We sell robotics kits online to schools and hobby builders, and customers keep asking for a base that can also move sideways.
We want a four-wheel mecanum car chassis, sold as a kit without electronics.

1. It drives forward, sideways and diagonally and spins on the spot. The customer's controller gives four reversible channels of 6 V and 1 A each, with sockets for keyed two-way plugs of 2 mm pitch (JST PH).
2. It carries 1 kg, centred on the deck, at 0.5 m/s on a level floor, and can keep climbing a 5 degree ramp with it.
3. It runs indoors on dry, smooth floors and passes over anything 8 mm high between its wheels, leads included.
4. Built up, it fits a storage tray of 290 x 185 mm, 70 mm high, and weighs no more than 500 g.
5. Customers bolt on their own boards and sensors with M3 screws, at both ends and in the middle.
6. The kit fits a flat carton, 300 x 200 x 45 mm inside, and survives parcel post with paper padding only.
7. Customers build it with a screwdriver and a small spanner, without soldering. Wrongly built cars are our most common return, so a beginner should not be able to fit a part where it makes the car drive wrongly.
8. A broken wheel or motor can be changed alone.
9. We need 20,000 kits a year. The maker stamps sheet metal and moulds plastics. It can't wind motors or cut gears, and pieces as long as this car don't fit its deburring tumbler.

# The design

**What each wheel has to do**

Sideways travel needs every wheel driven by itself, so there are four motors. Two motors with a belt down each side would be cheaper, but they give only straight runs and turns.

I size for 1.5 kg: the load plus the full mass allowance, 14.7 N. I assume rolling drag of a tenth of the weight, 1.5 N. The 5 degree ramp adds 14.7 x sin 5° = 1.3 N. That is 0.7 N per wheel, or 0.021 N m on a 30 mm wheel radius. There is no suspension, so on an uneven floor a diagonal pair can carry nearly everything, 7.4 N per wheel. That is my load case for shafts, rollers and deck.

The maker can't wind motors or cut gears, so the drive is bought complete: the common TT gearmotor, 48:1, 200 rpm at 6 V, 0.08 N m and 1 A at stall. The stall current is exactly what a channel gives. I allow it 0.025 N m continuously, an estimate, which covers the ramp with all four wheels pulling. On the level each wheel needs 0.011 N m, so the speed falls to 200 x (1 - 0.011/0.08) = 172 rpm, or 0.54 m/s.

The wheel overhangs a plastic shaft, and this limits the payload. The weakest section is at the inner end of the shaft's flats, 19.4 mm from the wheel's middle plane: 7.4 x 19.4 = 144 N mm. The slanted rollers also push sideways as hard as they drive, up to 1.4 N a wheel on such a pair, and at 30 mm radius that adds 42 N mm. Over two flats 3.7 mm apart the section modulus is 10.4 mm³, so the stress is 18 MPa. I allow acetal 20 MPa in reversed bending, but the flats end in a sharp step, which this sum leaves out and which adds well over a tenth. With 2 kg on board even the plain sum would reach about 30 MPa.

**One deck that holds four axles**

A flat deck with four motor brackets would leave the builder to align the axles. I bend four tabs up from the deck itself, so the press tool sets the axles. Each tab has a shaft hole, a hole for the gearbox's 4 mm locating pip and two 3.3 mm holes for M3 bolts.

The tabs could point down, with the motors hung beneath. The deck's top would then lie about 45 mm above the floor instead of 16.6 mm, and the load would ride that much higher. With the tabs up, the nuts and solder tags are also in view. The price is deck room: only a 36 mm lane stays free between the bolt ends, so a wider board in the middle has to stand on spacers above the motors.

The axles lie 13.4 mm above the deck. The gearbox then clears the deck by 2.15 mm, and so passes above the 1.5 mm bend radius. The wheelbase of 116 mm leaves almost 9 mm between the tails of the two motors on each side, and the leads go down there. The deck's ends project 39.5 mm ahead of the wheels and spread to 142 mm, so a wall met head-on hits the deck first.

The material is 1.5 mm aluminium 5052-H32. At a tab's bend the wheel gives 7.4 x 22 = 163 N mm over 55 mm of width, about 8 MPa. Strength would allow thinner sheet, but 1 mm would be only 0.3 times as stiff, and this plate has to go through the post. With nearly 80 round holes and 20,000 pieces a year, a progressive die beats laser cutting and separate bending. The strip runs across the deck, so that the bends cross the grain, and notches free the ends of each bend. A polishing brush takes off the burr, since the tumbler can't.

**Wheels that stay round**

Each wheel has nine rollers at 45 degrees, on a circle of 24.3 mm radius. A roller is a barrel, 11.4 mm across at its waist and 23 mm long, curved so that the wheel's outline stays near 30 mm radius. Where one roller hands over to the next, the tread is still 29.9 mm out.

A one-piece hub would need slanted holes for the pins, and a slanted core in the mould for each. I split the wheel near its middle plane instead. Each pin then has one end in either half, every seat is open toward the other half, and both ABS mouldings draw straight. The inner half's seats pinch the 2 mm pins by 0.06 mm, so that the pins stand by themselves while the rollers go on. The outer half's seats have 0.1 mm of play and flared mouths. A dowel lines up the halves, and five tapping screws close them.

At worst a pin sees 7.4 x 26 / 4 = 48 N mm, or 61 MPa, which is little for steel. The yellow lobes between the rollers stop at 28.8 mm, 1.1 mm inside the treads at the hand-over. Roller play can take about 0.3 mm of that.

A roller is a polypropylene core with a TPE tread moulded over it. The core gives a hard bore on the pin, and the TPE grips and bonds without glue. At 720,000 a year, both get 16-cavity tools.

The shaft stands only 9 mm out of the gearbox, and the tab and bolt heads keep the wheel 5 mm away from it. A hub flush with the wheel's face, pushed straight onto the shaft, would hold 4 mm of its flats. A separate acetal coupling holds 7 mm and fits both hands of wheel. Its tapered hexagon is drawn tight into the inner half by one long screw, which runs through the hub cap into the shaft's end. No play is then left to work that screw loose on reversals.

With plain tabs, a wheel of either hand would fit any corner. So each tab has a finger, 7 mm wide, bent out from its upper edge into the wheel's recess. Its lower face lies 9.9 mm above the axle where a right-hand wheel belongs and 12.1 mm above it at the other two corners. Each wheel has a ring in its recess that meets the finger of the wrong corners and clears its own. A wrong wheel stops 5 mm short. The hub screw, which should enter the shaft by 6.4 mm, then gets in by 1.4 mm, less than the length of its point, and can't bite.

**Leads**

We solder a red and a black lead to each motor and crimp on the plug before packing. Red goes on the same tag of every gearmotor, so all four are alike. With red always on the tag that will lie uppermost there would be two versions, and a swapped one would run backwards. On the same polarity the left and right wheels turn opposite ways, so the controller has to reverse one side. Each deck ear has a 15 x 5 mm window, which lets the 5.8 x 4.5 mm plug through. Under the deck each pair is folded once and held in a self-adhesive clip, one in each half of the deck, which takes light pulls off the tags. To connect, the builder opens the clip and brings the spare length up through a deck opening.

**Building and repair**

We assemble the wheels. The builder bolts on the gearmotors, pushes on couplings and wheels, adds the caps and drives four hub screws. The wheels go on so that the top rollers form an X seen from above. The leads then go down through the ears into their clips. One hub screw frees a wheel. A motor needs its wheel off, two bolts out and its lead unclipped.

A gearmotor with a shaft on both faces could be bolted on with the wrong face out, and would then run backwards. We buy it with a shaft on the pip's side only, so the wrong face leaves nothing to put a wheel on. The price is that an encoder disc has no shaft to sit on.

**Check against the brief**

1. All directions: met in layout, with 1 A per motor at stall and plugs that fit the JST PH sockets. A reversal at full speed would draw nearly 2 A, so the buyer has yet to confirm that the controller stops a motor first. Sideways travel, where the rollers turn fastest, is to be tested.
2. 1 kg: pins and tabs hold it by the sums above. The shaft isn't shown to: with its step it passes 20 MPa, so it needs a stronger section there, which the gearmotor's supplier has to agree to before release. Wear of the gearbox's plastic bearings is to be tested. The 0.54 m/s and the ramp rest on my drag figure and the continuous torque, and are to be tested too. On a diagonal pair alone the ramp takes 0.042 N m a wheel, over my 0.025, so how far the deck's twist shares the load must be worked out first. The load must stay central: a kilogram more than about 24 mm outside an axle line tips the car.
3. Clearance of 8 mm: met, 10.6 mm under the plugs' ribs and 15.1 mm under the deck.
4. Size: met, 255 x 165 x 60 mm in 290 x 185 x 70. Mass: met, about 425 g of 500, an estimate.
5. Mounting: met, with 60 round holes of 3.2 to 4.5 mm and six slots, though some lie under the motors.
6. Carton: met. The wheels lie in a 240 mm row between the tabs, 32.5 mm high with the deck, and the gearmotors lie outside the tabs, 172 mm across in all; the carton has 300 x 200 x 45 mm. The post is to be tested.
7. Tools and no soldering: met. Foolproof building: missed, by the plugs alone. The gearmotors are all alike and take a wheel on one face only, and the tabs' fingers keep a wheel of the wrong hand off. But each plug fits all four of the controller's sockets, and a swapped one makes the car drive wrongly. Only sockets that differ could prevent that, and they belong to the customer's controller. I have to ask the buyer for them, so the miss stays open. A picture sheet, not drawn yet, is to have the builder run each wheel alone before the first drive.
8. Separate exchange: met, though the hub screw cuts its thread in plastic and won't bear many refits.
9. Volume: met by die and moulds, with the gearmotors bought.

Other weak spots are open too. Bearing play lets a wheel lean by about 0.8 degrees (0.25 mm over 18.8 mm). Without suspension, all four wheels must touch a flat table, or the car veers; a limit on the axles' heights has to be worked out. The lower bolt holes begin 1.5 mm above the bend, half the usual two sheet thicknesses, so the die should pierce them after bending, and its trials must show that they stay round.

design.py (build123d, millimetres) builds the pieces and their assembly, and ends with product, the parts list, where each made piece names the folder of its shop programs. Its other words: bodies: what moves as one, the first standing still; joins: how the copies of a body hold; joints: a tree, each at 0 in the pose drawn; couples: gears, screws, belts and cables; rolls: how it runs on the floor; cables: drawn only; order: each copy with the way it comes from, and how far; show: about six seconds of the product at work; along: threaded on before the wire is fixed; carries: the load of its use; yearly: how many are made in a year; spec: the ratings, loads, sizes and flows of such a product; drives: what moves each axis; tools: tool points with their payload. Part 1 of 2:

FILE: design.py
"""Four-wheel mecanum robot car chassis: a bent aluminium deck, four 48:1 gearmotors and four 60 mm wheels."""

from functools import cache
from math import acos, cos, degrees, pi, radians, sin, sqrt, tan

from build123d import *


BOTTOM = (Align.CENTER, Align.CENTER, Align.MIN)
TOP = (Align.CENTER, Align.CENTER, Align.MAX)
DRAFT, PIN_DRAFT = 0.7, 0.55  # degrees, on moulded walls, and in cored holes

# ---- Layout
WHEEL_R = 30
AXLE_X = 58  # half the wheelbase
AXLE_RISE = 13.4  # axles above the deck
DECK_Z = WHEEL_R - AXLE_RISE

# ---- Chassis plate; its origin is the middle of the deck's upper face
SHEET = 1.5
BEND_R = 1.5
DECK_END = 127.5
DECK_SIDE = 46.5  # the deck's edge, and the inner face of the tabs
NOSE_ARCS = ((150, 14), (70, 31), (6.5, 135))  # radius and sweep, from the middle of an end round its hooked tip
SHOULDER_Y, SHOULDER_X, SHOULDER_RUN, SHOULDER_R = 50, 83.5, 4.5, 6
EAR_HALF, EAR_END, EAR_R = 13.5, 75, 4
CORNER_R = 0.8
TAB_X = (20.5, 75.5)  # along its root
TAB_H, TAB_SLANT, TAB_R = 26.5, 6.5, 3.5
BEND_Y = DECK_SIDE - BEND_R
RELIEF_W, RELIEF_Y = 1.5, BEND_Y - 0.8  # notches beside each bend
SLOT_W = 3.3
END_SLOT = ((116, -31), (116, 31))
TIP_SLOT = ((114.5, 37.4), (99.9, 63.8))
BIG_HOLE = (98.7, 19.5)  # x, diameter
T_WINDOW = (58.5, 23.9, 21, 10.8)  # x, y, length, width; spare leads come up here
T_STEM = (58.5, 17, 7.2, 4.6)
NUT_WINDOW = (38, 27.8, 12.4, 3.5)
LEAD_WINDOW = (0, 48.4, 15, 5)
SWITCH_WINDOW = (18.5, 15.2, 9.2, 4.8)
# x, y, diameter: in all four quarters; at both ends; on both sides; once
HOLES_QUARTERS = ((124.3, 7, 3.2), (116.1, 47, 3.2), (109.2, 58.8, 3.2), (99.5, 50, 3.5), (7, 70.3, 3.8))
HOLES_ENDS = ((82.7, 17.6, 3.2), (82.7, -20.3, 3.2), (44.4, 17.6, 3.2), (44.4, -20.3, 3.2), (24.8, -14, 3.2), (58, 0, 4), (26.3, 0, 4))
HOLES_SIDES = ((107, 32, 4.5), (26.5, 32, 4.5), (85.5, 4.8, 3.2), (85, 42.3, 3.5), (-85, 45, 3.5), (0, 56.4, 3.8), (-20, 24, 3.2))
HOLES_BY_BENDS = ((54.4, 41, 4), (36.6, 41, 4), (-12, 43.6, 3.5))
HOLES_ONCE = ((31.9, 19.4, 3.2), (31.9, 14.4, 3.2), (31.6, -8.7, 3.2), (-26.7, -8.7, 3.2), (-26.6, 14.5, 3.2), (-3.4, 0, 4))
TAB_SHAFT_D, TAB_PIP_D, TAB_BOLT_D = 12, 4.5, 3.3
TAB_WINDOW = (27.5, 8.5, 6.4)  # x, length, height: room for the strap's hook

# ---- Gearbox of the bought TT gearmotor; z is the output axis, from the inner face toward the wheel, and the motor lies at -x
BOX_W, BOX_T, BOX_NOSE, BOX_BACK, BOX_R, BOX_WALL = 22.5, 18.8, 11.2, -25.9, 4, 1.2
BOX_EDGE = 0.6
SPLIT = 8.6  # joint of the halves, and the motor's axis
CRADLE_END, CRADLE_D = -36.7, 22.3
BOLT_X, BOLT_Y, BOLT_D = -20.5, 8.75, 3.1  # TT gearmotor mounting: two M3, 17.5 apart
PIP_X, PIP_D, PIP_H = -11, 4, 2  # TT gearmotor locating pip
LUG_L, LUG_W, LUG_T, LUG_HOLE = 5.2, 5, 2.8, 2.8
HOOK_X, HOOK_L, HOOK_W, HOOK_H = -29.3, 3.4, 4, 1.5
HOOK_LIP, HOOK_SLOT = 0.4, 1.2  # the lip over the strap's eye, and the slot in the cradle before it
DIMPLE_X, DIMPLE_D, DIMPLE_DEPTH = -16, 1.2, 0.3  # in the inner face
PEGS = ((8.4, 8.4), (-23.9, 9.1))  # x, y on both sides
PEG_D, PEG_H, PEG_PLAY = 1.8, 2, 0.1
BOX_SCREW = (-22.8, 4.9)
BOX_SCREW_D, BOX_SCREW_L, BOX_SCREW_SEAT = 2, 12, 14
SHAFT_D, SHAFT_FLATS, SHAFT_FLAT_L, SHAFT_OUT = 5.4, 3.7, 7.9, 9  # TT gearmotor shaft
SHAFT_HOLE, SHAFT_HOLE_L, COLLAR_D = 1.7, 7, 7.2
RUN, GEAR_RUN = 0.2, 0.12  # play of the rollers and of the gears on their pins
END_PLAY = 0.15
SEAT_PLAY = 0.04  # round the motor, and under the crown gear: these two set the depth of the first mesh
PIN_END_PLAY = 0.4
PRESS, PIN_PRESS = 0.04, 0.03  # interference in acetal and nylon, and in ABS
BEARING_D, BEARING_Z = 5.65, (2.2, 16.75)  # the shaft's two bearings, and the inner ends of their bosses

# ---- Gear train, greased, 24/8 x 36/9 x 30/15 x 30/15 = 48
MODULE, PRESSURE_ANGLE, BACKLASH = 0.5, 20, 0.12
MOTOR_TEETH, CROWN_TEETH = 8, 24
CROWN_PINION, SECOND_TEETH = 9, 36
PINION_TEETH, WHEEL_TEETH = 15, 30  # the last two stages
SHIFT = {MOTOR_TEETH: 0.3, CROWN_PINION: 0.4, SECOND_TEETH: -0.4, PINION_TEETH: 0.2, WHEEL_TEETH: -0.2}
MESH_IN = 0.1  # the pin stands this much closer, as the teeth push the gears apart by their play
PIN_X = MESH_IN - MODULE * (PINION_TEETH + WHEEL_TEETH) / 2
PIN_D, PIN_L, PIN_Z = 2, 18, BOX_WALL
AXLE_D, AXLE_SQUARE, AXLE_Z = 2.8, 2.1, (2.6, 18.6)
CROWN_R = (5.8, 7.1)
CROWN_Z = (3.8, 4.5, 5.75, 6.95, 9.7)  # hub, disc, tooth root, tooth tip, top of its pinion
CROWN_PAD = (6.4, 2)  # radius and diameter: it backs the crown gear under the motor's pinion
SECOND_Z = (7.5, 9.2, 13.3)  # wheel from, to, top of its pinion
THIRD_Z = (CROWN_Z[-1] + END_PLAY, 11.45, 13.15, 16.7)  # hub, wheel from, to, top of its pinion
OUTPUT_Z = (SECOND_Z[-1] + END_PLAY, 16.6)
PINION_Z = (5, 9.5)  # on the motor's shaft

# ---- Its motor, size 130; z is the shaft, from the can's front
MOTOR_X = BOX_BACK
MOTOR_D, MOTOR_FLATS, CAN_L, CAN_WALL, MOTOR_L = 20.1, 15.1, 20.2, 0.5, 25
MOTOR_BOSS_D, MOTOR_BOSS_H, REAR_BOSS_D, REAR_BOSS_H = 6.1, 1.6, 9.6, 2
MOTOR_SHAFT_D, MOTOR_SHAFT_Z = 2, (-27.7, 9.8)
KNURL_RIBS, KNURL_D = 12, 2.06  # straight knurl under the pinion
KEY_W, KEY_L = 3.6, 1.6  # the end cap's keys in the can's notches
FLAT_KEY_W = 2.4  # a third key, in the outer flat
STAKE_W, STAKE_L = 0.5, 1.2  # slits beside the notches, where the can is staked
ROTOR_D, STACK_Z, MAGNET_Z, AIR_GAP = 12.6, (-13.5, -4.5), (-15.5, -2.5), 0.35
COMMUTATOR_D, COMMUTATOR_Z = 3.6, (-23, -17.5)
TAG_Z, TAG_W, TAG_T, TAG_END = -21.8, 2, 0.3, 9.6
STRAP_T, STRAP_W, STRAP_EYE_W, STRAP_EYE_L, STRAP_RING_D, STRAP_R = 0.8, 8.6, 10.5, 10.5, 14, 2.3
STRAP_LEAN = 3  # degrees, on its edges
STRAP_PRELOAD, STRAP_BOW, STRAP_PINCH = 0.3, 0.8, 0.2  # its bowed back presses the motor to the gearbox, and its eyes lean on the cradle
STRAP_MARKS = (-39.5, 4.4, 0.1)  # round marks on its legs: x, diameter, depth

# ---- Leads; under the deck each pair is folded once and lies in a clip
LEAD_D, LEAD_X, LEAD_DROP = 1.2, 3.1, 3.4  # a pair's x between the motors, and how far it dips under the deck
TURN_R, FOLD_X, FOLD_R = 9, 76, 4.8  # it turns toward its end of the deck, and back
PLUG, PLUG_RIB, PLUG_PITCH, PLUG_X, PLUG_Y = (6.85, 5.8, 3.4), 1.1, 2, 31.5, 3.2
LEAD_Z = DECK_Z - SHEET - PLUG[2] / 2
CLIP_X, CLIP_W, CLIP_SPAN, CLIP_BAR = 38.3, 8, 30, 1.4

# ---- Wheel; z is its axle, from the middle plane outward
WHEEL_HALF = 15.5
WHEEL_Z = BOX_T + SHAFT_OUT + 11.5  # its middle plane, in the gearbox's frame
ROLLERS, ROLLER_ANGLE = 9, 45
ROLLER_R, ROLLER_END_R, ROLLER_L, ROLLER_GAP = 5.7, 4.45, 23, 0.5
ROLLER_CIRCLE = WHEEL_R - ROLLER_R
CORE_R, CORE_END_R, CORE_PROUD = 3.4, 2.9, 0.3
ROLLER_PIN_D, ROLLER_PIN_L = 2, 28
PIN_GRIP, PIN_SEAT_PLAY, PIN_FUNNEL = 0.06, 0.1, 0.5  # the inner half grips the pins, the outer half slips over them; the flare of a seat's mouth
LOBE_R = WHEEL_R - 1.2  # 1.1 under the treads where two rollers hand over: a roller's play takes 0.3 of that, and its tread gives 0.2 under the rated load
# Sections of a wheel half: z, radius between the lobes, radius over them, angles of a lobe's foot, peak and tail
LOBE_FACE = ((8.6, 24.3, LOBE_R, 7.5, 20, 42), (10.3, 24, 28.6, 8, 20, 40.5), (11.8, 23.4, 27.8, 9, 20.5, 39.5), (13, 22.5, 26.4, 10, 21.5, 39),
             (14, 21.4, 24, 11, 23, 39), (14.8, 20.2, 21, 12, 24.5, 40), (15.3, 19.1, 19.1, 12, 26, 42), (WHEEL_HALF, 18, 18, 12, 27, 43))
LOBE_BACK = ((4.6, 23.1, 26.5, 13, 25, 43.5), (5.6, 23.6, 27.7, 11, 23.5, 43), (7, 24, 28.5, 9, 21, 42.5), LOBE_FACE[0])
LOBE_RISE = ((0, 0.01), (0.27, 0.16), (0.44, 0.56), (0.66, 0.89))  # shares of the angle and of the height
LOBE_FALL = ((0, 1), (0.26, 0.87), (0.5, 0.53), (0.74, 0.19), (1, 0.03))
CREST_R = LOBE_FACE[-1][1]
WHEEL_WALL = 1.5
GROOVE_R, GROOVE_Z = 22, 11.2  # the hollow behind the lobes
LOBE_POCKET = (29.5, 2, 10.4)  # cores out a lobe: angle, radius, top
CAP_SEAT_R, CAP_FLOOR, CAP_MOUTH = 15, 5, 12.6
DISH_R, DISH_FLOOR = 17, 9.5  # the recess in the inner half
# Keys, by hand (1 is right): a finger on each tab reaches into the recess, where a wheel of the other hand has a ring
FINGER_W, FINGER_END = 7, DECK_SIDE - BOX_T + WHEEL_Z - DISH_FLOOR - 1  # a finger's width, and the y of its tip
KEY_RISE = {1: 9.9, -1: 12.1}  # a finger's lower face above the axle
KEY_ROOT = AXLE_RISE + KEY_RISE[1] - BEND_R - 0.8  # floor of the notch round a finger, above the deck
KEY_RING = {1: (12.8, 14.3), -1: (9.6, 11.1)}  # a ring's inner and outer radius
DRUM_R, DRUM_END = 18, 7.5
JOINT_Z = -2  # where the halves' bosses meet
WHEEL_SCREWS, WHEEL_SCREW_R, WHEEL_SCREW_L, WHEEL_SCREW_SEAT = 5, 14, 8, -4.2
TAPPER_D, TAPPER_PILOT, TAPPER_CLEAR, TAPPER_SINK = 2.2, 1.7, 2.6, 4.8
DOWEL_X, DOWEL_D, DOWEL_L = -10, 2, 4.5  # clocks the halves before the roller pins enter
HEX_AF, HEX_L, HUB_D = 6.85, 10.5, 10.4  # the coupling's hexagon at its root; it tapers to 6.7 halfway
COUPLING_D, COUPLING_SOCKET = 8.8, 7
LEAD_IN = 0.3
CAP_R, CAP_Z = 14.8, (5.6, 7, 11.4, 12.6, 13.6)  # spigot, floor, flange from, to, top of the spokes
CAP_SPOKES, CAP_HUB_D, CAP_BORE, CAP_SPIGOT_D = 5, 7.2, 5.4, 6.4
CAP_GATE_FLAT = 0.4  # on the rim, so that the gate's stub clears the wheel's recess
HUB_SCREW_L, HUB_SCREW_SEAT = 25, 7.1
BOLT_L, NUT_H = 30, 2.4

# Name, side along x and y, angle of the wheel and of its cap as drawn
CORNERS = (("front left", 1, 1, 13, 0), ("front right", 1, -1, 2, 68), ("rear right", -1, -1, 8, 3), ("rear left", -1, 1, 12, 0))


def polar(r, angle):
    return r * cos(radians(angle)), r * sin(radians(angle))


def both_sides(x, y):
    return (x, y), (x, -y)


def turned(*points):
    """An outline of (radius, z), to revolve about z."""
    with BuildSketch(Plane.XZ) as outline:
        Polygon(*points, align=None)
    return outline.sketch


def cored(d, z0, z1):
    """The room of a mould's pin: d across at z0, and wider by its draft toward its root at z1."""
    grown = d / 2 + abs(z1 - z0) * tan(radians(PIN_DRAFT))
    with BuildPart() as room:
        revolve(turned((0, z0), (d / 2, z0), (grown, z1), (0, z1)), Axis.Z)
    return room.part


# ---------------------------------------------------------------- Chassis plate

def deck_holes():
    """Every round hole of the deck: x, y, diameter."""
    ends, sides = (1, -1), (1, -1)
    return [*((i * x, j * y, d) for x, y, d in HOLES_QUARTERS for i in ends for j in sides),
            *((i * x, y, d) for x, y, d in (*HOLES_ENDS, (BIG_HOLE[0], 0, BIG_HOLE[1])) for i in ends),
            *((x, j * y, d) for x, y, d in HOLES_SIDES + HOLES_BY_BENDS for j in sides), *HOLES_ONCE]


def tab_holes():
    """The round holes of a front tab: x, height over the deck, diameter."""
    return [(AXLE_X, AXLE_RISE, TAB_SHAFT_D), (AXLE_X + PIP_X, AXLE_RISE, TAB_PIP_D),
            *((AXLE_X + BOLT_X, AXLE_RISE + side * BOLT_Y, TAB_BOLT_D) for side in (1, -1))]


def key_finger(bend):
    """A tab's finger, at x = 0; its bend toward the wheel begins at this height above the deck."""
    outside = DECK_SIDE + SHEET + BEND_R
    with BuildPart() as finger:
        with BuildSketch(Plane.YZ):
            with Locations((outside, bend)):
                Circle(BEND_R + SHEET)
                Circle(BEND_R, mode=Mode.SUBTRACT)
                Rectangle(4 * SHEET, 4 * SHEET, align=(Align.MAX, Align.MIN), mode=Mode.INTERSECT)
            with Locations((DECK_SIDE, KEY_ROOT)):
                Rectangle(SHEET, bend - KEY_ROOT, align=(Align.MIN, Align.MIN))
            with Locations((outside, bend + BEND_R)):
                Rectangle(FINGER_END - outside, SHEET, align=(Align.MIN, Align.MIN))
        extrude(amount=FINGER_W / 2, both=True)
        fillet(finger.edges().filter_by(Axis.Z).group_by(Axis.Y)[-1], CORNER_R)
    return finger.part


def make_chassis_plate():
    with BuildSketch() as deck:
        with BuildLine():
            tip, heading = Vector(DECK_END, 0), Vector(0, 1)
            for radius, sweep in NOSE_ARCS:
                arc = JernArc(tip, heading, radius, sweep)
                tip, heading = arc @ 1, arc % 1
            FilletPolyline(tip, (tip.X, SHOULDER_Y), (SHOULDER_X + 3, SHOULDER_Y), radius=CORNER_R)
            FilletPolyline((SHOULDER_X + 3, SHOULDER_Y), (SHOULDER_X, SHOULDER_Y), (SHOULDER_X - SHOULDER_RUN, DECK_SIDE), radius=SHOULDER_R)
            FilletPolyline((SHOULDER_X - SHOULDER_RUN, DECK_SIDE), (EAR_HALF, DECK_SIDE), (EAR_HALF, SHOULDER_Y), radius=CORNER_R)
            FilletPolyline((EAR_HALF, SHOULDER_Y), (EAR_HALF, EAR_END), (0, EAR_END), radius=EAR_R)
            Polyline((0, EAR_END), (0, 0), (DECK_END, 0))
        make_face()
        with Locations((sum(TAB_X) / 2, BEND_Y)):
            Rectangle(TAB_X[1] - TAB_X[0], 2 * BEND_R, align=(Align.CENTER, Align.MIN), mode=Mode.SUBTRACT)
        with Locations((TAB_X[0] - RELIEF_W / 2, RELIEF_Y + 3), (TAB_X[1] + RELIEF_W / 2, RELIEF_Y + 3)):
            SlotOverall(6, RELIEF_W, rotation=90, mode=Mode.SUBTRACT)
        for x, y, length, width in (T_WINDOW, T_STEM, NUT_WINDOW, LEAD_WINDOW):
            with Locations((x, y)):
                Rectangle(length, width, mode=Mode.SUBTRACT)
        for start, end in (END_SLOT, TIP_SLOT):
            SlotCenterPoint((Vector(start) + Vector(end)) / 2, end, SLOT_W, mode=Mode.SUBTRACT)
        mirror(about=Plane.XZ)
        mirror(about=Plane.YZ)
        with Locations(SWITCH_WINDOW[:2]):
            Rectangle(*SWITCH_WINDOW[2:], mode=Mode.SUBTRACT)
        for x, y, d in deck_holes():
            with Locations((x, y)):
                Circle(d / 2, mode=Mode.SUBTRACT)
    with BuildPart() as tabs:
        with BuildSketch(Plane.XZ.offset(-DECK_SIDE)) as tab:
            Polygon((TAB_X[0], BEND_R), (TAB_X[1], BEND_R), (TAB_X[1] - TAB_SLANT, TAB_H), (TAB_X[0], TAB_H), align=None)
            fillet(tab.vertices().group_by(Axis.Y)[-1], TAB_R)
            for x, z, d in tab_holes():
                with Locations((x, z)):
                    Circle(d / 2, mode=Mode.SUBTRACT)
            with Locations((TAB_WINDOW[0], AXLE_RISE)):
                SlotOverall(*TAB_WINDOW[1:], mode=Mode.SUBTRACT)
            with Locations((AXLE_X, KEY_ROOT)):
                Rectangle(FINGER_W + 2 * RELIEF_W, TAB_H, align=(Align.CENTER, Align.MIN), mode=Mode.SUBTRACT)
        extrude(amount=SHEET, dir=(0, 1, 0))
        with BuildSketch(Plane.YZ.offset(TAB_X[0])):
            with Locations((BEND_Y, BEND_R)):
                Circle(BEND_R + SHEET)
                Circle(BEND_R, mode=Mode.SUBTRACT)
                Rectangle(4 * SHEET, 4 * SHEET, align=(Align.MIN, Align.MAX), mode=Mode.INTERSECT)
        extrude(amount=TAB_X[1] - TAB_X[0], dir=(1, 0, 0))
        mirror(about=Plane.XZ)
        mirror(about=Plane.YZ)
    with BuildPart() as plate:
        extrude(deck.sketch, SHEET, dir=(0, 0, -1))
        add(tabs.part)
        for hand, rise in KEY_RISE.items():
            finger = key_finger(AXLE_RISE + rise - BEND_R)
            add([Rot(0, 0, turn) * Pos(hand * AXLE_X, 0, 0) * finger for turn in (0, 180)])
    return plate.part


# ---------------------------------------------------------------- Wheel

def lobed_section(z, root, tip, foot, peak, tail):
    pitch = 360 / ROLLERS
    lobe = [*((foot + a * (peak - foot), h) for a, h in LOBE_RISE), *((peak + a * (tail - peak), h) for a, h in LOBE_FALL), ((tail + foot + pitch) / 2, 0)]
    points = [(*polar(root + h * (tip - root), angle + k * pitch), z) for k in range(ROLLERS) for angle, h in lobe]
    return Face(Wire([Edge.make_spline(points, periodic=True, parameters=list(range(len(points) + 1)))]))


@cache
def lobed_body(rows):
    with BuildPart() as body:
        loft([lobed_section(*row) for row in rows])
    return body.part


def roller_place(k, hand=1):
    """Roller k in its wheel; hand 1 is a right-hand helix."""
    return Rot(0, 0, k * 360 / ROLLERS) * Pos(ROLLER_CIRCLE, 0, 0) * Rot(-hand * ROLLER_ANGLE, 0, 0)


def barrel(waist, end, length):
    with BuildSketch(Plane.XZ) as outline:
        with BuildLine():
            ThreePointArc((end, -length / 2), (waist, 0), (end, length / 2))
            Polyline((end, length / 2), (0, length / 2), (0, -length / 2), (end, -length / 2))
        make_face()
    return outline.sketch


def seat_section(along, r, straight, length, flare):
    """Across a pin's seat: round behind the pin, straight beside it, and flared toward the way it comes in."""
    with BuildSketch(Plane.XY.offset(along)) as section:
        with BuildLine():
            ThreePointArc((-r, 0), (0, -r), (r, 0))
            Polyline((r, 0), (r, straight), (r + flare, length))
            ThreePointArc((r + flare, length), (0, length + r + flare), (-r - flare, length))
            Polyline((-r - flare, length), (-r, straight), (-r, 0))
        make_face()
    return section.sketch


@cache
def roller_room(outer):
    """What one roller and its pin take out of a wheel half. All of it is open toward the other half, so that the mould draws straight."""
    def at(along, across):
        return Vector(along, across).rotate(Axis.Z, 90 - ROLLER_ANGLE)

    end, tip = ROLLER_L / 2 + ROLLER_GAP, (ROLLER_PIN_L + PIN_END_PLAY) / 2
    mouth, r = end - 0.2, (ROLLER_PIN_D + (PIN_SEAT_PLAY if outer else -PIN_GRIP)) / 2
    with BuildPart() as swept:
        revolve(barrel(ROLLER_R + ROLLER_GAP, ROLLER_END_R + ROLLER_GAP, 2 * end), Axis.Z)
    with BuildPart() as seat:
        loft([seat_section(mouth, r, 0.6, tip - mouth, PIN_FUNNEL), seat_section(tip, r, 0.2, 0.35, 0.02)], ruled=True)
    with BuildPart() as room:
        with BuildSketch(Plane.YZ.offset(ROLLER_CIRCLE)):
            Polygon((0, 0), at(end, -end), at(end, 0), align=None)
        extrude(amount=ROLLER_R + 1, both=True)
        add(roller_place(0) * Rot(0, 0, -90) * swept.part)
        add(roller_place(0) * seat.part)
        with Locations(polar(GROOVE_R, LOBE_POCKET[0])):
            Cone(LOBE_POCKET[1] + 0.25, LOBE_POCKET[1], LOBE_POCKET[2], align=BOTTOM)
    return room.part


def wheel_recess(outer):
    """The recess in a half's face, as an outline to revolve."""
    with BuildSketch(Plane.XZ) as outline:
        with BuildLine():
            if outer:
                Polyline((CREST_R - 0.2, WHEEL_HALF), (0, WHEEL_HALF), (0, CAP_FLOOR), (CAP_SEAT_R - 0.15, CAP_FLOOR), (CAP_SEAT_R, CAP_MOUTH))
                RadiusArc((CAP_SEAT_R, CAP_MOUTH), (CREST_R - 0.2, WHEEL_HALF), 3.6)
            else:
                Polyline((CREST_R - 0.2, WHEEL_HALF), (0, WHEEL_HALF), (0, DISH_FLOOR), (DISH_R, DISH_FLOOR), (DISH_R + 0.2, WHEEL_HALF - 0.6))
                RadiusArc((DISH_R + 0.2, WHEEL_HALF - 0.6), (CREST_R - 0.2, WHEEL_HALF), 0.9)
        make_face()
    return outline.sketch


@cache
def wheel_hollow(outer):
    """The room behind a half's face, between its hub and its lobes."""
    floor = (CAP_FLOOR if outer else DISH_FLOOR) - WHEEL_WALL
    roof = WHEEL_HALF - WHEEL_WALL
    wall = [(CAP_SEAT_R + WHEEL_WALL - 0.05, floor), (CAP_SEAT_R + WHEEL_WALL + 0.1, CAP_MOUTH)] if outer else [(DRUM_R + 0.42, floor)]
    with BuildPart() as hollow:
        revolve(turned((0, 0), (0, floor), *wall, (DRUM_R + 0.6, roof - 0.2), (GROOVE_R - 1.6, roof - 1.1), (GROOVE_R, GROOVE_Z), (GROOVE_R + 0.3, 0)), Axis.Z)
    return hollow.part


@cache
def lobed_ring(outer):
    with BuildPart() as ring:
        add([lobed_body(LOBE_FACE), lobed_body(LOBE_BACK)])
        with PolarLocations(0, ROLLERS):
            add(roller_room(outer), mode=Mode.SUBTRACT)
    return ring.part


def hexagon(across_flats):
    with BuildSketch() as outline:
        RegularPolygon(across_flats / 2, 6, major_radius=False)
    return outline.sketch


@cache
def outer_hub():
    """Floor, bosses and hub of the outer half."""
    floor = CAP_FLOOR - WHEEL_WALL
    with BuildPart() as hub:
        revolve(turned((0, floor), (CAP_SEAT_R + WHEEL_WALL - 0.05, floor), (CAP_SEAT_R + WHEEL_WALL - 0.03, CAP_FLOOR), (0, CAP_FLOOR)), Axis.Z)
        with BuildSketch(Plane.XY.offset(floor)):
            Circle(HUB_D / 2)
            with PolarLocations(WHEEL_SCREW_R, WHEEL_SCREWS):
                Circle(TAPPER_D + 0.1)
            with Locations((DOWEL_X, 0)):
                Circle(DOWEL_D + 0.2)
        extrude(amount=JOINT_Z - floor, taper=DRAFT)
        with Locations((0, 0, CAP_FLOOR)):
            Cone(CAP_SPIGOT_D / 2 + 1.4, CAP_SPIGOT_D / 2 + 1.3, 1.6, align=BOTTOM)
            with PolarLocations(WHEEL_SCREW_R, WHEEL_SCREWS):
                Cone(TAPPER_D, TAPPER_D - 0.4, 0.8, align=BOTTOM)
        with Locations((0, 0, CAP_Z[0])):
            Cylinder(CAP_SPIGOT_D / 2 + 0.1, 2, align=BOTTOM, mode=Mode.SUBTRACT)
        Cylinder(TAPPER_CLEAR / 2, 2 * WHEEL_HALF, mode=Mode.SUBTRACT)
        extrude(Pos(0, 0, floor) * hexagon(HEX_AF), JOINT_Z - floor - 1, taper=-DRAFT, mode=Mode.SUBTRACT)
        with Locations((DOWEL_X, 0)):
            add(cored(DOWEL_D + PEG_PLAY, floor, JOINT_Z), mode=Mode.SUBTRACT)
        with Locations((DOWEL_X, 0, JOINT_Z)):
            Cone(DOWEL_D / 2 + 0.1 + LEAD_IN, DOWEL_D / 2, LEAD_IN + 0.1, align=BOTTOM, mode=Mode.SUBTRACT)
    return hub.part


@cache
def make_outer_half_right():
    with BuildPart() as half:
        add(lobed_ring(True))
        add(wheel_hollow(True), mode=Mode.SUBTRACT)
        revolve(turned((0, CAP_FLOOR - WHEEL_WALL), (CAP_SEAT_R + WHEEL_WALL - 0.05, CAP_FLOOR - WHEEL_WALL), (CAP_SEAT_R + WHEEL_WALL + 0.1, CAP_MOUTH), (0, CAP_MOUTH)), Axis.Z)
        revolve(wheel_recess(True), Axis.Z, mode=Mode.SUBTRACT)
        Cylinder(CAP_SEAT_R - 2, 2 * WHEEL_HALF, mode=Mode.SUBTRACT)
        add(outer_hub())
        with PolarLocations(WHEEL_SCREW_R, WHEEL_SCREWS):
            add(cored(TAPPER_PILOT, WHEEL_SCREW_SEAT + WHEEL_SCREW_L + 0.7, JOINT_Z), mode=Mode.SUBTRACT)
    return half.part


def screw_wells():
    with BuildPart() as wells:
        with Locations((0, 0, -WHEEL_SCREW_SEAT)):
            with PolarLocations(WHEEL_SCREW_R, WHEEL_SCREWS):
                Cone(TAPPER_SINK / 2, TAPPER_SINK / 2 + 0.1, DISH_FLOOR + WHEEL_SCREW_SEAT, align=BOTTOM)
                Cylinder(TAPPER_CLEAR / 2, JOINT_Z - WHEEL_SCREW_SEAT, align=TOP)
    return wells.part


def hub_socket():
    """The inner half's hexagon has the coupling's taper, a little tight: the hub screw draws it home, and no play is left to work the screw loose."""
    with BuildPart() as socket:
        extrude(Pos(0, 0, DISH_FLOOR) * hexagon(HEX_AF - PIN_PRESS), -JOINT_Z - DISH_FLOOR, taper=DRAFT)
    return socket.part


@cache
def plain_inner_half():
    """A right-hand inner half without its key ring. Built with its face toward +z like the outer half, and turned over in the wheel."""
    floor, bore = DISH_FLOOR - WHEEL_WALL, CAP_SEAT_R + WHEEL_WALL
    with BuildPart() as half:
        add(lobed_ring(False))
        add(wheel_hollow(False), mode=Mode.SUBTRACT)
        revolve(wheel_recess(False), Axis.Z, mode=Mode.SUBTRACT)
        revolve(turned((bore, floor), (bore + 0.2, -DRUM_END + 0.4), (bore + 0.6, -DRUM_END), (DRUM_R, -DRUM_END), (DRUM_R + 0.42, floor)), Axis.Z)
        with BuildSketch(Plane.XY.offset(floor)):
            Circle(HUB_D / 2)
            with PolarLocations(WHEEL_SCREW_R, WHEEL_SCREWS):
                Circle(TAPPER_SINK / 2 + 1.2)
            with Locations((DOWEL_X, 0)):
                Circle(DOWEL_D / 2 + 0.5)
        extrude(amount=-JOINT_Z - floor, taper=DRAFT)
        with Locations((DOWEL_X, 0, -JOINT_Z)):
            Cone(DOWEL_D / 2 - 0.1, DOWEL_D / 2, DOWEL_L - LEAD_IN, align=TOP)
        with Locations((DOWEL_X, 0, -JOINT_Z - DOWEL_L)):
            Cone(DOWEL_D / 2 - 0.1 - LEAD_IN, DOWEL_D / 2 - 0.1, LEAD_IN, align=BOTTOM)
        add([hub_socket(), screw_wells()], mode=Mode.SUBTRACT)
    return half.part


def make_outer_half_left():
    with BuildPart() as half:
        add(mirror(make_outer_half_right(), Plane.XZ, mode=Mode.PRIVATE))
    return half.part


def key_ring(hand):
    """The ring in an inner half's recess that meets the finger on a tab of the other hand; its gaps let the wheel screws in, but not the finger."""
    inner, outer = KEY_RING[hand]
    height = WHEEL_HALF - DISH_FLOOR
    lean = height * tan(radians(DRAFT))
    with BuildPart() as ring:
        revolve(turned((inner, DISH_FLOOR), (outer, DISH_FLOOR), (outer - lean, WHEEL_HALF), (inner + lean, WHEEL_HALF)), Axis.Z)
        with Locations((0, 0, DISH_FLOOR)):
            with PolarLocations(WHEEL_SCREW_R, WHEEL_SCREWS):
                Cone(TAPPER_SINK / 2 + 0.3, TAPPER_SINK / 2 + 0.4, height, align=BOTTOM, mode=Mode.SUBTRACT)
    return ring.part


def make_inner_half_right():
    with BuildPart() as half:
        add(plain_inner_half())
        add(key_ring(1))
    return half.part


def make_inner_half_left():
    with BuildPart() as half:
        add(mirror(plain_inner_half(), Plane.XZ, mode=Mode.PRIVATE))
        add(key_ring(-1))
    return half.part


def core_outline():
    end = ROLLER_L / 2 + CORE_PROUD
    return turned((0, -end), (CORE_END_R, -end), (CORE_R, 0), (CORE_END_R, end), (0, end))


def make_roller_core():
    end, waist = ROLLER_L / 2 + CORE_PROUD, (ROLLER_PIN_D + RUN) / 2
    mouth = waist + (end - LEAD_IN) * tan(radians(PIN_DRAFT))
    bore = [(mouth, end - LEAD_IN), (mouth + LEAD_IN, end), (0, end)]
    with BuildPart() as core:
        revolve(core_outline(), Axis.Z)
        revolve(turned(*((r, -z) for r, z in reversed(bore)), (waist, 0), *bore), Axis.Z, mode=Mode.SUBTRACT)
    return core.part


def make_roller_tread():
    """Barrel-shaped, so that the wheel's outline stays a circle from roller to roller."""
    with BuildPart() as tread:
        revolve(barrel(ROLLER_R, ROLLER_END_R, ROLLER_L), Axis.Z)
        fillet(tread.edges().filter_by(GeomType.CIRCLE).filter_by(Plane.XY), 0.5)
        revolve(core_outline(), Axis.Z, mode=Mode.SUBTRACT)
    return tread.part


def sector(z, inner, inner_half, outer, outer_half, corner):
    """A pocket's outline: straight at its inner end, an arc about the axle at its outer end."""
    x = sqrt(outer**2 - outer_half**2)
    with BuildSketch(Plane.XY.offset(z)) as outline:
        with BuildLine():
            Polyline((x, outer_half), (inner, inner_half), (inner, -inner_half), (x, -outer_half))
            ThreePointArc((x, -outer_half), (outer, 0), (x, outer_half))
        make_face()
        fillet(outline.vertices(), corner)
    return outline.sketch


CAP_PETAL = (3, 2.1, 13.8, 5.1, 1.2)  # inner end and half width, outer radius and half width, corner
CAP_WINDOW = ((4.9, 1.25, 9.7, 2.7, 0.5), (3.7, 1.2, 12.7, 3.8, 0.5))  # at the floor, at the top
CAP_POCKET = ((7.6, 1, 10.2, 1.9, 0.4), (7.3, 1.1, 12.7, 3.1, 0.4))
CAP_STUD = (4.4, 1.5, 11.6)  # radius, diameter, top


def cap_bowl():
    spigot, floor, flange, face, _ = CAP_Z
    return turned((0, spigot), (CAP_SPIGOT_D / 2 - 0.3, spigot), (CAP_SPIGOT_D / 2, spigot + 0.3), (CAP_SPIGOT_D / 2, floor), (CAP_WINDOW[0][2] + 1.3, floor), (CAP_R - 1.5, flange),
                  (CAP_R, flange), (CAP_R - 0.1, face), (0, face))


def make_hub_cap():
    _, floor, _, face, top = CAP_Z
    with BuildPart() as window:
        loft([sector(z, *sizes) for z, sizes in zip((floor, top), CAP_WINDOW)], ruled=True)
    with BuildPart() as pocket:
        loft([sector(z, *sizes) for z, sizes in zip((floor + 1.1, top), CAP_POCKET)], ruled=True)
    with BuildPart() as cap:
        revolve(cap_bowl(), Axis.Z)
        split(bisect_by=Plane.YZ.offset(CAP_R - CAP_GATE_FLAT), keep=Keep.BOTTOM)
        with BuildSketch(Plane.XY.offset(face)):
            Circle(CAP_POCKET[1][0] + 0.6)
            with PolarLocations(0, CAP_SPOKES):
                add(Pos(0, 0, -face) * sector(face, *CAP_PETAL))
        extrude(amount=top - face)
        with PolarLocations(0, CAP_SPOKES):
            add(window.part, mode=Mode.SUBTRACT)
        with PolarLocations(0, CAP_SPOKES, start_angle=180 / CAP_SPOKES):
            add(pocket.part, mode=Mode.SUBTRACT)
        with Locations((0, 0, floor)):
            Cone(CAP_HUB_D / 2 + 0.1, CAP_HUB_D / 2, top + 0.4 - floor, align=BOTTOM)
            with PolarLocations(CAP_STUD[0], CAP_SPOKES):
                Cone(CAP_STUD[1] / 2 + 0.1, CAP_STUD[1] / 2, CAP_STUD[2] - floor, align=BOTTOM)
        with Locations((0, 0, top)):
            with PolarLocations(5.4, CAP_SPOKES, start_angle=180 / CAP_SPOKES):
                Box(2, 1, 0.8, mode=Mode.SUBTRACT)  # a flute in each spoke
        with Locations((0, 0, HUB_SCREW_SEAT)):
            Cone(CAP_BORE / 2 - 0.4, CAP_BORE / 2, top + 0.4 - HUB_SCREW_SEAT, align=BOTTOM, mode=Mode.SUBTRACT)
        Cylinder(TAPPER_CLEAR / 2, 2 * top, mode=Mode.SUBTRACT)
    return cap.part


def two_flats(d, across):
    with BuildSketch() as outline:
        Circle(d / 2)
        Rectangle(d + 1, across, mode=Mode.INTERSECT)
    return outline.sketch


def make_coupling():
    """In the wheel's frame: a socket that is a push fit on the TT shaft, and a tapered hexagon for the hub."""
    shaft_tip = BOX_T + SHAFT_OUT - WHEEL_Z
    mouth = shaft_tip - COUPLING_SOCKET
    with BuildPart() as coupling:
        with Locations((0, 0, mouth)):
            Cone(COUPLING_D / 2 - 0.12, COUPLING_D / 2, -DISH_FLOOR - mouth, align=BOTTOM)
        extrude(Pos(0, 0, -DISH_FLOOR) * hexagon(HEX_AF), HEX_L, taper=DRAFT)
        chamfer(coupling.edges().group_by(Axis.Z)[-1], 0.4)
        extrude(Pos(0, 0, shaft_tip) * two_flats(SHAFT_D, SHAFT_FLATS - PRESS), -COUPLING_SOCKET, mode=Mode.SUBTRACT)
        chamfer(coupling.faces().sort_by(Axis.Z)[0].inner_wires()[0].edges(), LEAD_IN)
        with Locations((0, 0, shaft_tip)):
            Cone(TAPPER_CLEAR / 2, TAPPER_CLEAR / 2 + 0.2, HEX_L - DISH_FLOOR - shaft_tip, align=BOTTOM, mode=Mode.SUBTRACT)
    return coupling.part


# ---------------------------------------------------------------- Bought: the TT gearmotor, which comes assembled and greased

def box_plan():
    with BuildSketch(Plane.XY.offset(SPLIT)) as plan:
        with Locations(((BOX_NOSE + BOX_BACK) / 2, 0)):
            Rectangle(BOX_NOSE - BOX_BACK, BOX_W)
        fillet(plan.vertices().group_by(Axis.X)[-1], BOX_R)
    return plan.sketch


def drafted_block(x0, x1, width, height, taper=DRAFT):
    """A block that stands on the joint of the halves and narrows away from it."""
    with BuildPart() as block:
        with BuildSketch(Plane.XY.offset(SPLIT)):
            with Locations(((x0 + x1) / 2, 0)):
                Rectangle(abs(x1 - x0), width)
        extrude(amount=height, taper=taper)
    return block.part


def motor_axis(x):
    """The plane across the motor at x: its own x lies along the gearbox's y."""
    return Plane(origin=(x, 0, SPLIT), x_dir=(0, 1, 0), z_dir=(1, 0, 0))


@cache
def box_outside(face):
    """The outer body of the gearbox half whose broad face lies at z = face."""
    way = 1 if face > SPLIT else -1
    with BuildPart() as cradle:
        extrude(motor_axis(CRADLE_END) * two_flats(CRADLE_D, 2 * SPLIT), BOX_BACK + 1 - CRADLE_END)
        add(drafted_block(CRADLE_END, 0, 2 * BOX_W, way * BOX_T), mode=Mode.INTERSECT)
    with BuildPart() as body:
        extrude(box_plan(), face - SPLIT, taper=DRAFT)
        fillet(body.faces().sort_by(Axis.Z)[-1 if way > 0 else 0].edges().filter_by(lambda e: e.center().X > BOX_BACK + 1), BOX_EDGE)
        add(cradle.part)
        with BuildSketch(Plane.XZ):  # the strap's hook: a lip that keeps the eye down, and a ramp that runs out on the flat
            root, eye, top = (SPLIT + way * (SPLIT + height) for height in (0, STRAP_T + 0.05, HOOK_H))
            Polygon(*[(HOOK_X, root), (HOOK_X, eye), (HOOK_X + HOOK_LIP, eye), (HOOK_X + HOOK_LIP, top), (HOOK_X - 0.6, top), (HOOK_X - HOOK_L, root)][::way], align=None)
        extrude(amount=HOOK_W / 2, both=True)
        if way > 0:
            with Locations((PIP_X, 0, face)):
                Cone(PIP_D / 2, PIP_D / 2 - 0.1, PIP_H, align=BOTTOM)
            fillet(body.edges().group_by(Axis.Z)[-1], 0.4)
        else:
            with BuildSketch(Plane.XY.offset(SPLIT)) as lug:
                with Locations((BOX_NOSE - 1, 0)):
                    Rectangle(LUG_L + 1, LUG_W, align=(Align.MIN, Align.CENTER))
                fillet(lug.vertices().group_by(Axis.X)[-1], 0.6)
            extrude(amount=-LUG_T, taper=DRAFT)
    return body.part


@cache
def box_room(face):
    """The room for gears and motor in that half; the corners stay full for pegs, bolts and screws."""
    way = 1 if face > SPLIT else -1
    nose, side, back = BOX_NOSE - BOX_WALL, BOX_W / 2 - BOX_WALL, BOX_BACK + BOX_WALL
    peg, bolt, screw = PEGS[0][0] - PEG_D - 0.2, (BOLT_X + 2.6, BOLT_Y - 2.6), (BOX_SCREW[0] + 2.1, BOX_SCREW[1] - 2.1)
    rim = [(nose, peg), (peg, peg), (peg, side), (bolt[0], side), bolt, (screw[0], bolt[1]), screw, (back, screw[1])]
    with BuildPart() as seat:
        extrude(motor_axis(CRADLE_END - 3) * two_flats(MOTOR_D + SEAT_PLAY, MOTOR_FLATS + SEAT_PLAY), BOX_BACK + 3 - CRADLE_END)
        add(drafted_block(CRADLE_END - 3, BOX_BACK, 2 * BOX_W, way * BOX_T, 0), mode=Mode.INTERSECT)
    with BuildPart() as saddle:
        with Locations(motor_axis(BOX_BACK - 1)):
            Cylinder((MOTOR_BOSS_D + SEAT_PLAY) / 2, MOTOR_BOSS_H + 1.2, align=BOTTOM)
        add(drafted_block(CRADLE_END, BOX_BACK + MOTOR_BOSS_H + 0.2, BOX_W, way * BOX_T), mode=Mode.INTERSECT)
    with BuildPart() as room:
        with BuildSketch(Plane.XY.offset(SPLIT)) as plan:
            Polygon(*rim, *((x, -y) for x, y in reversed(rim)), align=None)
            for corner, radius in (((peg, peg), 1.9), (bolt, 2), (screw, 1.5)):
                fillet([v for v in plan.vertices() if abs(v.X - corner[0]) + abs(abs(v.Y) - corner[1]) < 0.01], radius)
        extrude(amount=face - SPLIT - way * BOX_WALL, taper=DRAFT)
        add([seat.part, saddle.part])
    return room.part


def box_pockets(face):
    """What is sunk into that half from outside: the slot before its hook, screw wells in the cover, cored pegs and a dimple in the base."""
    with BuildPart() as pockets:
        with Locations((HOOK_X, 0, SPLIT)):
            Box(HOOK_SLOT, HOOK_W, 2 * SPLIT, align=(Align.MIN, Align.CENTER, Align.CENTER))
        if face > SPLIT:
            with Locations([(x, y, BOX_SCREW_SEAT) for x, y in both_sides(*BOX_SCREW)]):
                Cone(BOX_SCREW_D + 0.05, BOX_SCREW_D + 0.12, face - BOX_SCREW_SEAT, align=BOTTOM)
        else:
            for peg, d in zip(PEGS, (1.4, 1.7)):
                with Locations(both_sides(*peg)):
                    add(cored(d, SPLIT - 2, 0))
            with Locations((DIMPLE_X, 0)):
                Cone(DIMPLE_D / 2, DIMPLE_D / 2 - DIMPLE_DEPTH, DIMPLE_DEPTH, align=BOTTOM)
    return pockets.part


def make_gearbox_base():
    with BuildPart() as base:
        add(box_outside(0))
        add([box_room(0), box_pockets(0)], mode=Mode.SUBTRACT)
        with Locations((0, 0, BOX_WALL)):
            Cone(COLLAR_D / 2 + 0.5, COLLAR_D / 2 + 0.4, BEARING_Z[0] - BOX_WALL, align=BOTTOM)
        with Locations((PIN_X, 0, PIN_Z)):
            Cone(PIN_D + 0.4, PIN_D + 0.3, CROWN_Z[0] - SEAT_PLAY - PIN_Z, align=BOTTOM)
            Cylinder((PIN_D - PIN_PRESS) / 2, SPLIT, align=BOTTOM, mode=Mode.SUBTRACT)
        with Locations((PIN_X - CROWN_PAD[0], 0, BOX_WALL)):
            Cone(CROWN_PAD[1] / 2 + 0.1, CROWN_PAD[1] / 2, CROWN_Z[1] - SEAT_PLAY - BOX_WALL, align=BOTTOM)
        with Locations([(x, y, SPLIT) for peg in PEGS for x, y in both_sides(*peg)]):
            Cylinder(PEG_D / 2, PEG_H, align=BOTTOM)
        chamfer(base.edges().group_by(Axis.Z)[-1], 0.3)
        with Locations(both_sides(*BOX_SCREW)):
            add(cored(0.75 * BOX_SCREW_D, BOX_SCREW_SEAT - BOX_SCREW_L - 0.7, SPLIT), mode=Mode.SUBTRACT)
        with Locations(both_sides(BOLT_X, BOLT_Y)):
            add(cored(BOLT_D, 0, SPLIT), mode=Mode.SUBTRACT)
        with Locations((BOX_NOSE + LUG_L - LUG_W / 2, 0)):
            Cylinder(LUG_HOLE / 2, 2 * BOX_T, mode=Mode.SUBTRACT)
        Cylinder(BEARING_D / 2, 2 * BOX_T, mode=Mode.SUBTRACT)
    return base.part


def make_gearbox_cover():
    ceiling = BOX_T - BOX_WALL
    with BuildPart() as cover:
        add(box_outside(BOX_T))
        add(box_room(BOX_T), mode=Mode.SUBTRACT)
        with Locations((0, 0, ceiling)):
            Cone(COLLAR_D / 2 + 0.4, COLLAR_D / 2 + 0.5, ceiling - BEARING_Z[1], align=TOP)
            with Locations((PIN_X, 0)):
                Cone(PIN_D + 0.3, PIN_D + 0.4, ceiling - THIRD_Z[-1] - END_PLAY, align=TOP)
            with Locations(both_sides(*BOX_SCREW)):
                Cone(BOX_SCREW_D + 0.95, BOX_SCREW_D + 1.05, ceiling - BOX_SCREW_SEAT + 1.4, align=TOP)
        add(box_outside(BOX_T), mode=Mode.INTERSECT)
        add(box_pockets(BOX_T), mode=Mode.SUBTRACT)
        with Locations((PIN_X, 0, PIN_Z + PIN_L + PIN_END_PLAY)):
            Cylinder((PIN_D + PEG_PLAY) / 2, SPLIT, align=TOP, mode=Mode.SUBTRACT)
        for peg, play in zip(PEGS, (0, RUN)):  # the pair at the nose locates the halves
            with Locations(both_sides(*peg)):
                add(cored(PEG_D + play, SPLIT + 3 * PEG_H, SPLIT), mode=Mode.SUBTRACT)
        with Locations(both_sides(*BOX_SCREW)):
            add(cored(BOX_SCREW_D + 0.25, BOX_SCREW_SEAT, SPLIT), mode=Mode.SUBTRACT)
        with Locations(both_sides(BOLT_X, BOLT_Y)):
            add(cored(BOLT_D, BOX_T, SPLIT), mode=Mode.SUBTRACT)
        Cylinder(BEARING_D / 2, 2 * BOX_T, mode=Mode.SUBTRACT)
    return cover.part


def half_tooth(teeth, r):
    """Half the angle that an involute tooth takes at radius r, in degrees."""
    alpha, pitch_r = radians(PRESSURE_ANGLE), MODULE * teeth / 2
    thickness = MODULE * (pi / 2 + 2 * SHIFT[teeth] * tan(alpha)) - BACKLASH / 2
    there = acos(min(pitch_r * cos(alpha) / r, 1))
    return degrees(thickness / (2 * pitch_r) + tan(alpha) - alpha - tan(there) + there)


def tip_radius(teeth):
    return MODULE * (teeth / 2 + SHIFT[teeth] + (0.85 if teeth < 12 else 1))


@cache
def spur(teeth):
    """A gear's outline, with a tooth on +x and round roots."""
    root, tip = MODULE * (teeth / 2 + SHIFT[teeth] - 1.45), tip_radius(teeth)
    base, foot = MODULE * teeth / 2 * cos(radians(PRESSURE_ANGLE)), root + MODULE / 2
    flank = [(r, half_tooth(teeth, r)) for r in (base, (base + tip) / 2, tip)]
    with BuildSketch() as outline:
        with BuildLine():
            for k in range(teeth):
                middle, following = k * 360 / teeth, (k + 1) * 360 / teeth
                rise, fall = ([polar(r, middle + way * a) for r, a in flank] for way in (-1, 1))
                ThreePointArc(*rise)
                Line(rise[-1], fall[-1])
                ThreePointArc(*fall)
                gap = [polar(foot, middle + flank[0][1]), polar(root, (middle + following) / 2), polar(foot, following - flank[0][1])]
                Line(fall[0], gap[0])
                ThreePointArc(*gap)
                Line(gap[-1], polar(base, following - flank[0][1]))
        make_face()
    return outline.sketch


def teeth_between(teeth, z0, z1):
    with BuildPart() as gear:
        extrude(Pos(0, 0, z0) * spur(teeth), z1 - z0, dir=(0, 0, 1))
    return gear.part


def crown_section(r):
    """A crown tooth at radius r: a rack tooth, whose flanks lean more the further out it lies."""
    rolling = r * MOTOR_TEETH / CROWN_TEETH
    lean = tan(acos(MODULE * CROWN_TEETH / 2 * cos(radians(PRESSURE_ANGLE)) / r))
    half = pi * r / CROWN_TEETH - rolling * radians(half_tooth(MOTOR_TEETH, rolling)) - BACKLASH / 2
    root, tip = ((half - (z - SPLIT + rolling) * lean, z) for z in (CROWN_Z[2] - 0.1, CROWN_Z[3]))
    with BuildSketch(Plane.YZ.offset(r)) as section:
        Polygon((-root[0], root[1]), root, (max(tip[0], 0.05), tip[1]), (-max(tip[0], 0.05), tip[1]), align=None)
    return section.sketch


def make_motor_pinion():
    with BuildPart() as pinion:
        add(teeth_between(MOTOR_TEETH, *PINION_Z))
        Cylinder((MOTOR_SHAFT_D - PRESS) / 2, 2 * MOTOR_L, mode=Mode.SUBTRACT)
    return pinion.part


def make_crown_gear():
    hub, disc, root, tip, top = CROWN_Z
    with BuildPart() as tooth:
        loft([crown_section(r) for r in CROWN_R], ruled=True)
    with BuildPart() as crown:
        revolve(turned((0, hub), (PIN_D + 0.2, hub), (PIN_D + 0.3, disc), (CROWN_R[1] + 0.15, disc), (CROWN_R[1] + 0.2, root), (0, root)), Axis.Z)
        with PolarLocations(0, CROWN_TEETH):
            add(tooth.part)
        add(teeth_between(CROWN_PINION, root, top))
        Cylinder((PIN_D + GEAR_RUN) / 2, 2 * BOX_T, mode=Mode.SUBTRACT)
    return crown.part


def make_second_gear():
    with BuildPart() as gear:
        add([teeth_between(SECOND_TEETH, *SECOND_Z[:2]), teeth_between(PINION_TEETH, *SECOND_Z[1:])])
        Cylinder((AXLE_D + GEAR_RUN) / 2, 2 * BOX_T, mode=Mode.SUBTRACT)
        chamfer(gear.edges().filter_by(GeomType.CIRCLE).filter_by(lambda e: e.is_closed), 0.3)
    return gear.part


def make_third_gear():
    with BuildPart() as gear:
        add([teeth_between(WHEEL_TEETH, *THIRD_Z[1:3]), teeth_between(PINION_TEETH, *THIRD_Z[2:])])
        with Locations((0, 0, THIRD_Z[0])):
            Cone(PIN_D, PIN_D + 0.1, THIRD_Z[1] - THIRD_Z[0], align=BOTTOM)
        Cylinder((PIN_D + GEAR_RUN) / 2, 2 * BOX_T, mode=Mode.SUBTRACT)
    return gear.part


def shaft_end(root, tip, hole):
    """One end of the TT shaft: a round journal, two flats, and a hole for a screw."""
    way = 1 if tip > root else -1
    with BuildPart() as end:
        revolve(turned((0, root), (SHAFT_D / 2, root), (SHAFT_D / 2, tip - way * LEAD_IN), (SHAFT_D / 2 - LEAD_IN, tip), (0, tip)), Axis.Z)
        with BuildSketch(Plane.XY.offset(tip - way * SHAFT_FLAT_L)):
            with Locations(both_sides(0, SHAFT_FLATS / 2 + 1)):
                Rectangle(SHAFT_D, 2)
        extrude(amount=way * SHAFT_FLAT_L, mode=Mode.SUBTRACT)
        add(cored(SHAFT_HOLE, tip - way * hole, tip), mode=Mode.SUBTRACT)
    return end.part


def make_output_gear():
    with BuildPart() as gear:
        add([teeth_between(WHEEL_TEETH, *OUTPUT_Z), shaft_end(OUTPUT_Z[1], BOX_T + SHAFT_OUT, SHAFT_HOLE_L)])
        with Locations((0, 0, AXLE_Z[1])):
            Box(AXLE_SQUARE - PRESS, AXLE_SQUARE - PRESS, SPLIT, align=TOP, mode=Mode.SUBTRACT)
        chamfer(gear.faces().sort_by(Axis.Z)[0].inner_wires()[0].edges(), 0.3)
    return gear.part


def make_stub_shaft():
    """The inner journal of the output shaft. It ends at the gearbox's face, so that no wheel fits there; its hub is the second gear's thrust face."""
    collar, top = BEARING_Z[0] + END_PLAY, SECOND_Z[0] - END_PLAY
    with BuildPart() as stub:
        revolve(turned((0, collar), (SHAFT_D / 2, collar), (SHAFT_D / 2, 0), (SHAFT_D / 2 - LEAD_IN, -LEAD_IN), (0, -LEAD_IN)), Axis.Z)
        revolve(turned((0, collar), (COLLAR_D / 2, collar), (COLLAR_D / 2 - 0.05, collar + 1.2), (SHAFT_D / 2, collar + 1.2), (SHAFT_D / 2 - 0.1, top), (0, top)), Axis.Z)
        with Locations((0, 0, AXLE_Z[0])):
            Box(AXLE_SQUARE - PRESS, AXLE_SQUARE - PRESS, SPLIT, align=BOTTOM, mode=Mode.SUBTRACT)
        chamfer(stub.faces().sort_by(Axis.Z)[-1].inner_wires()[0].edges(), 0.3)
    return stub.part


def make_output_axle():
    with BuildPart() as axle:
        with Locations((0, 0, sum(AXLE_Z) / 2)):
            Box(AXLE_SQUARE, AXLE_SQUARE, AXLE_Z[1] - AXLE_Z[0])
            Cylinder(AXLE_D / 2, BOX_T, mode=Mode.INTERSECT)
        with Locations((0, 0, (SECOND_Z[0] + SECOND_Z[-1]) / 2)):
            Cylinder(AXLE_D / 2, SECOND_Z[-1] - SECOND_Z[0] + END_PLAY)
    return axle.part


STRAP_TIP = BOX_BACK - 0.7
STRAP_BACK = MOTOR_X - MOTOR_L
STRAP_WINDOW = (4.8, HOOK_W + 1.4)

def strap_outline(grow):
    """The strap's inner face (grow 0) or outer face, seen from the side."""
    crown = STRAP_BACK + STRAP_PRELOAD - grow
    leg = [(STRAP_TIP, SPLIT - STRAP_PINCH + grow), (CRADLE_END - 0.4, SPLIT + 0.02 + grow), (crown - STRAP_BOW, MOTOR_FLATS / 2 + 0.02 + grow)]
    other = [(x, -z) for x, z in reversed(leg)]
    with BuildSketch(Plane.XZ.shift_origin((0, 0, SPLIT))) as outline:
        with BuildLine():
            Polyline(*other, *leg)
            ThreePointArc(leg[-1], (crown, 0), other[0])
        make_face()
        fillet(outline.vertices().group_by(Axis.X)[0], STRAP_R + grow)
    return outline.sketch


def strap_width():
    """All that lies within the strap's edges: two eyes, a band, and the ring round the motor's rear bearing."""
    lean, neck, back = tan(radians(STRAP_LEAN)), STRAP_TIP - STRAP_EYE_L, STRAP_BACK - STRAP_T - STRAP_BOW
    edge = [(STRAP_TIP, STRAP_EYE_W / 2), (neck, STRAP_EYE_W / 2 - STRAP_EYE_L * lean), (neck - 0.8, STRAP_W / 2), (back, STRAP_W / 2 - (neck - back) * lean)]
    with BuildPart() as width:
        with BuildSketch(Plane.XY.offset(SPLIT)):
            Polygon(*edge, *((x, -y) for x, y in reversed(edge)), align=None)
        extrude(amount=BOX_T, both=True)
        with Locations(motor_axis(back)):
            Cone(STRAP_RING_D / 2, STRAP_RING_D / 2 + (STRAP_TIP - back) * lean, STRAP_TIP - back, align=BOTTOM)
    return width.part


def make_motor_strap():
    x, d, depth = STRAP_MARKS
    with BuildPart() as marks:
        with Locations((x, 0, SPLIT)):
            Cylinder(d / 2, 2 * BOX_T)
        extrude(strap_outline(STRAP_T - depth), STRAP_RING_D, both=True, mode=Mode.SUBTRACT)
    with BuildPart() as strap:
        extrude(strap_outline(STRAP_T), STRAP_RING_D, both=True)
        extrude(strap_outline(0), STRAP_RING_D, both=True, mode=Mode.SUBTRACT)
        add(marks.part, mode=Mode.SUBTRACT)
        add(strap_width(), mode=Mode.INTERSECT)
        with Locations((HOOK_X, 0, SPLIT)):
            Box(*STRAP_WINDOW, 2 * BOX_T, align=(Align.MAX, Align.CENTER, Align.CENTER), mode=Mode.SUBTRACT)
        with Locations(motor_axis(STRAP_BACK)):
            Cylinder(REAR_BOSS_D / 2 + 0.2, 4, mode=Mode.SUBTRACT)
    return strap.part


def can_section(inset):
    return two_flats(MOTOR_D - 2 * inset, MOTOR_FLATS - 2 * inset)


def make_motor_can():
    with BuildPart() as can:
        extrude(can_section(0), -CAN_L)
        fillet(can.edges().group_by(Axis.Z)[-1], 0.8)
        Cylinder(MOTOR_BOSS_D / 2, MOTOR_BOSS_H, align=BOTTOM)
        extrude(Pos(0, 0, -CAN_WALL) * can_section(CAN_WALL), -CAN_L, mode=Mode.SUBTRACT)
        Cylinder(MOTOR_BOSS_D / 2 - CAN_WALL, 2 * (MOTOR_BOSS_H - CAN_WALL), mode=Mode.SUBTRACT)
        Cylinder(MOTOR_SHAFT_D / 2 + 0.5, 4 * MOTOR_BOSS_H, mode=Mode.SUBTRACT)
        with Locations((0, 0, -CAN_L)):
            Box(2 * MOTOR_D, KEY_W, 2 * KEY_L, mode=Mode.SUBTRACT)
            Box(FLAT_KEY_W, MOTOR_FLATS, 2 * KEY_L, align=(Align.CENTER, Align.MIN, Align.CENTER), mode=Mode.SUBTRACT)
        with Locations((0, 0, KEY_L - CAN_L)):
            Box(2 * MOTOR_D, KEY_W + 2 * STAKE_L, STAKE_W, align=TOP, mode=Mode.SUBTRACT)
    return can.part


def make_motor_bush():
    with BuildPart() as bush:
        with Locations((0, 0, MOTOR_BOSS_H - CAN_WALL)):
            Cylinder(MOTOR_BOSS_D / 2 - CAN_WALL, 2.2, align=TOP)
        Cylinder(MOTOR_SHAFT_D / 2 + 0.02, MOTOR_L, mode=Mode.SUBTRACT)
    return bush.part


def make_motor_magnet():
    with BuildPart() as magnet:
        with BuildSketch(Plane.XY.offset(MAGNET_Z[0])):
            add(can_section(CAN_WALL))
            Circle(ROTOR_D / 2 + AIR_GAP, mode=Mode.SUBTRACT)
            Polygon((0, 0), polar(MOTOR_D, -58), polar(MOTOR_D, 58), align=None, mode=Mode.INTERSECT)
        extrude(amount=MAGNET_Z[1] - MAGNET_Z[0])
    return magnet.part


@cache
def motor_brush(side):
    """A leaf that bears on the commutator, and its solder tag on the end cap's flat."""
    flat = -MOTOR_FLATS / 2 + 0.1
    with BuildPart() as brush:
        with Locations((side * (COMMUTATOR_D + TAG_T) / 2, flat, TAG_Z)):
            Box(TAG_T, 1.5 - flat, TAG_W, align=(Align.CENTER, Align.MIN, Align.CENTER))
        with BuildSketch(Plane.XZ.offset(-flat)) as tag:
            with Locations((side * (TAG_END + COMMUTATOR_D / 2) / 2, TAG_Z)):
                Rectangle(TAG_END - COMMUTATOR_D / 2, TAG_W)
            fillet(tag.vertices().group_by(Axis.X)[-1 if side > 0 else 0], 0.7)
            with Locations((side * (TAG_END - 1.3), TAG_Z)):
                SlotOverall(1.7, 1, mode=Mode.SUBTRACT)
        extrude(amount=-TAG_T)
    return brush.part


def make_motor_brush():
    return motor_brush(1)
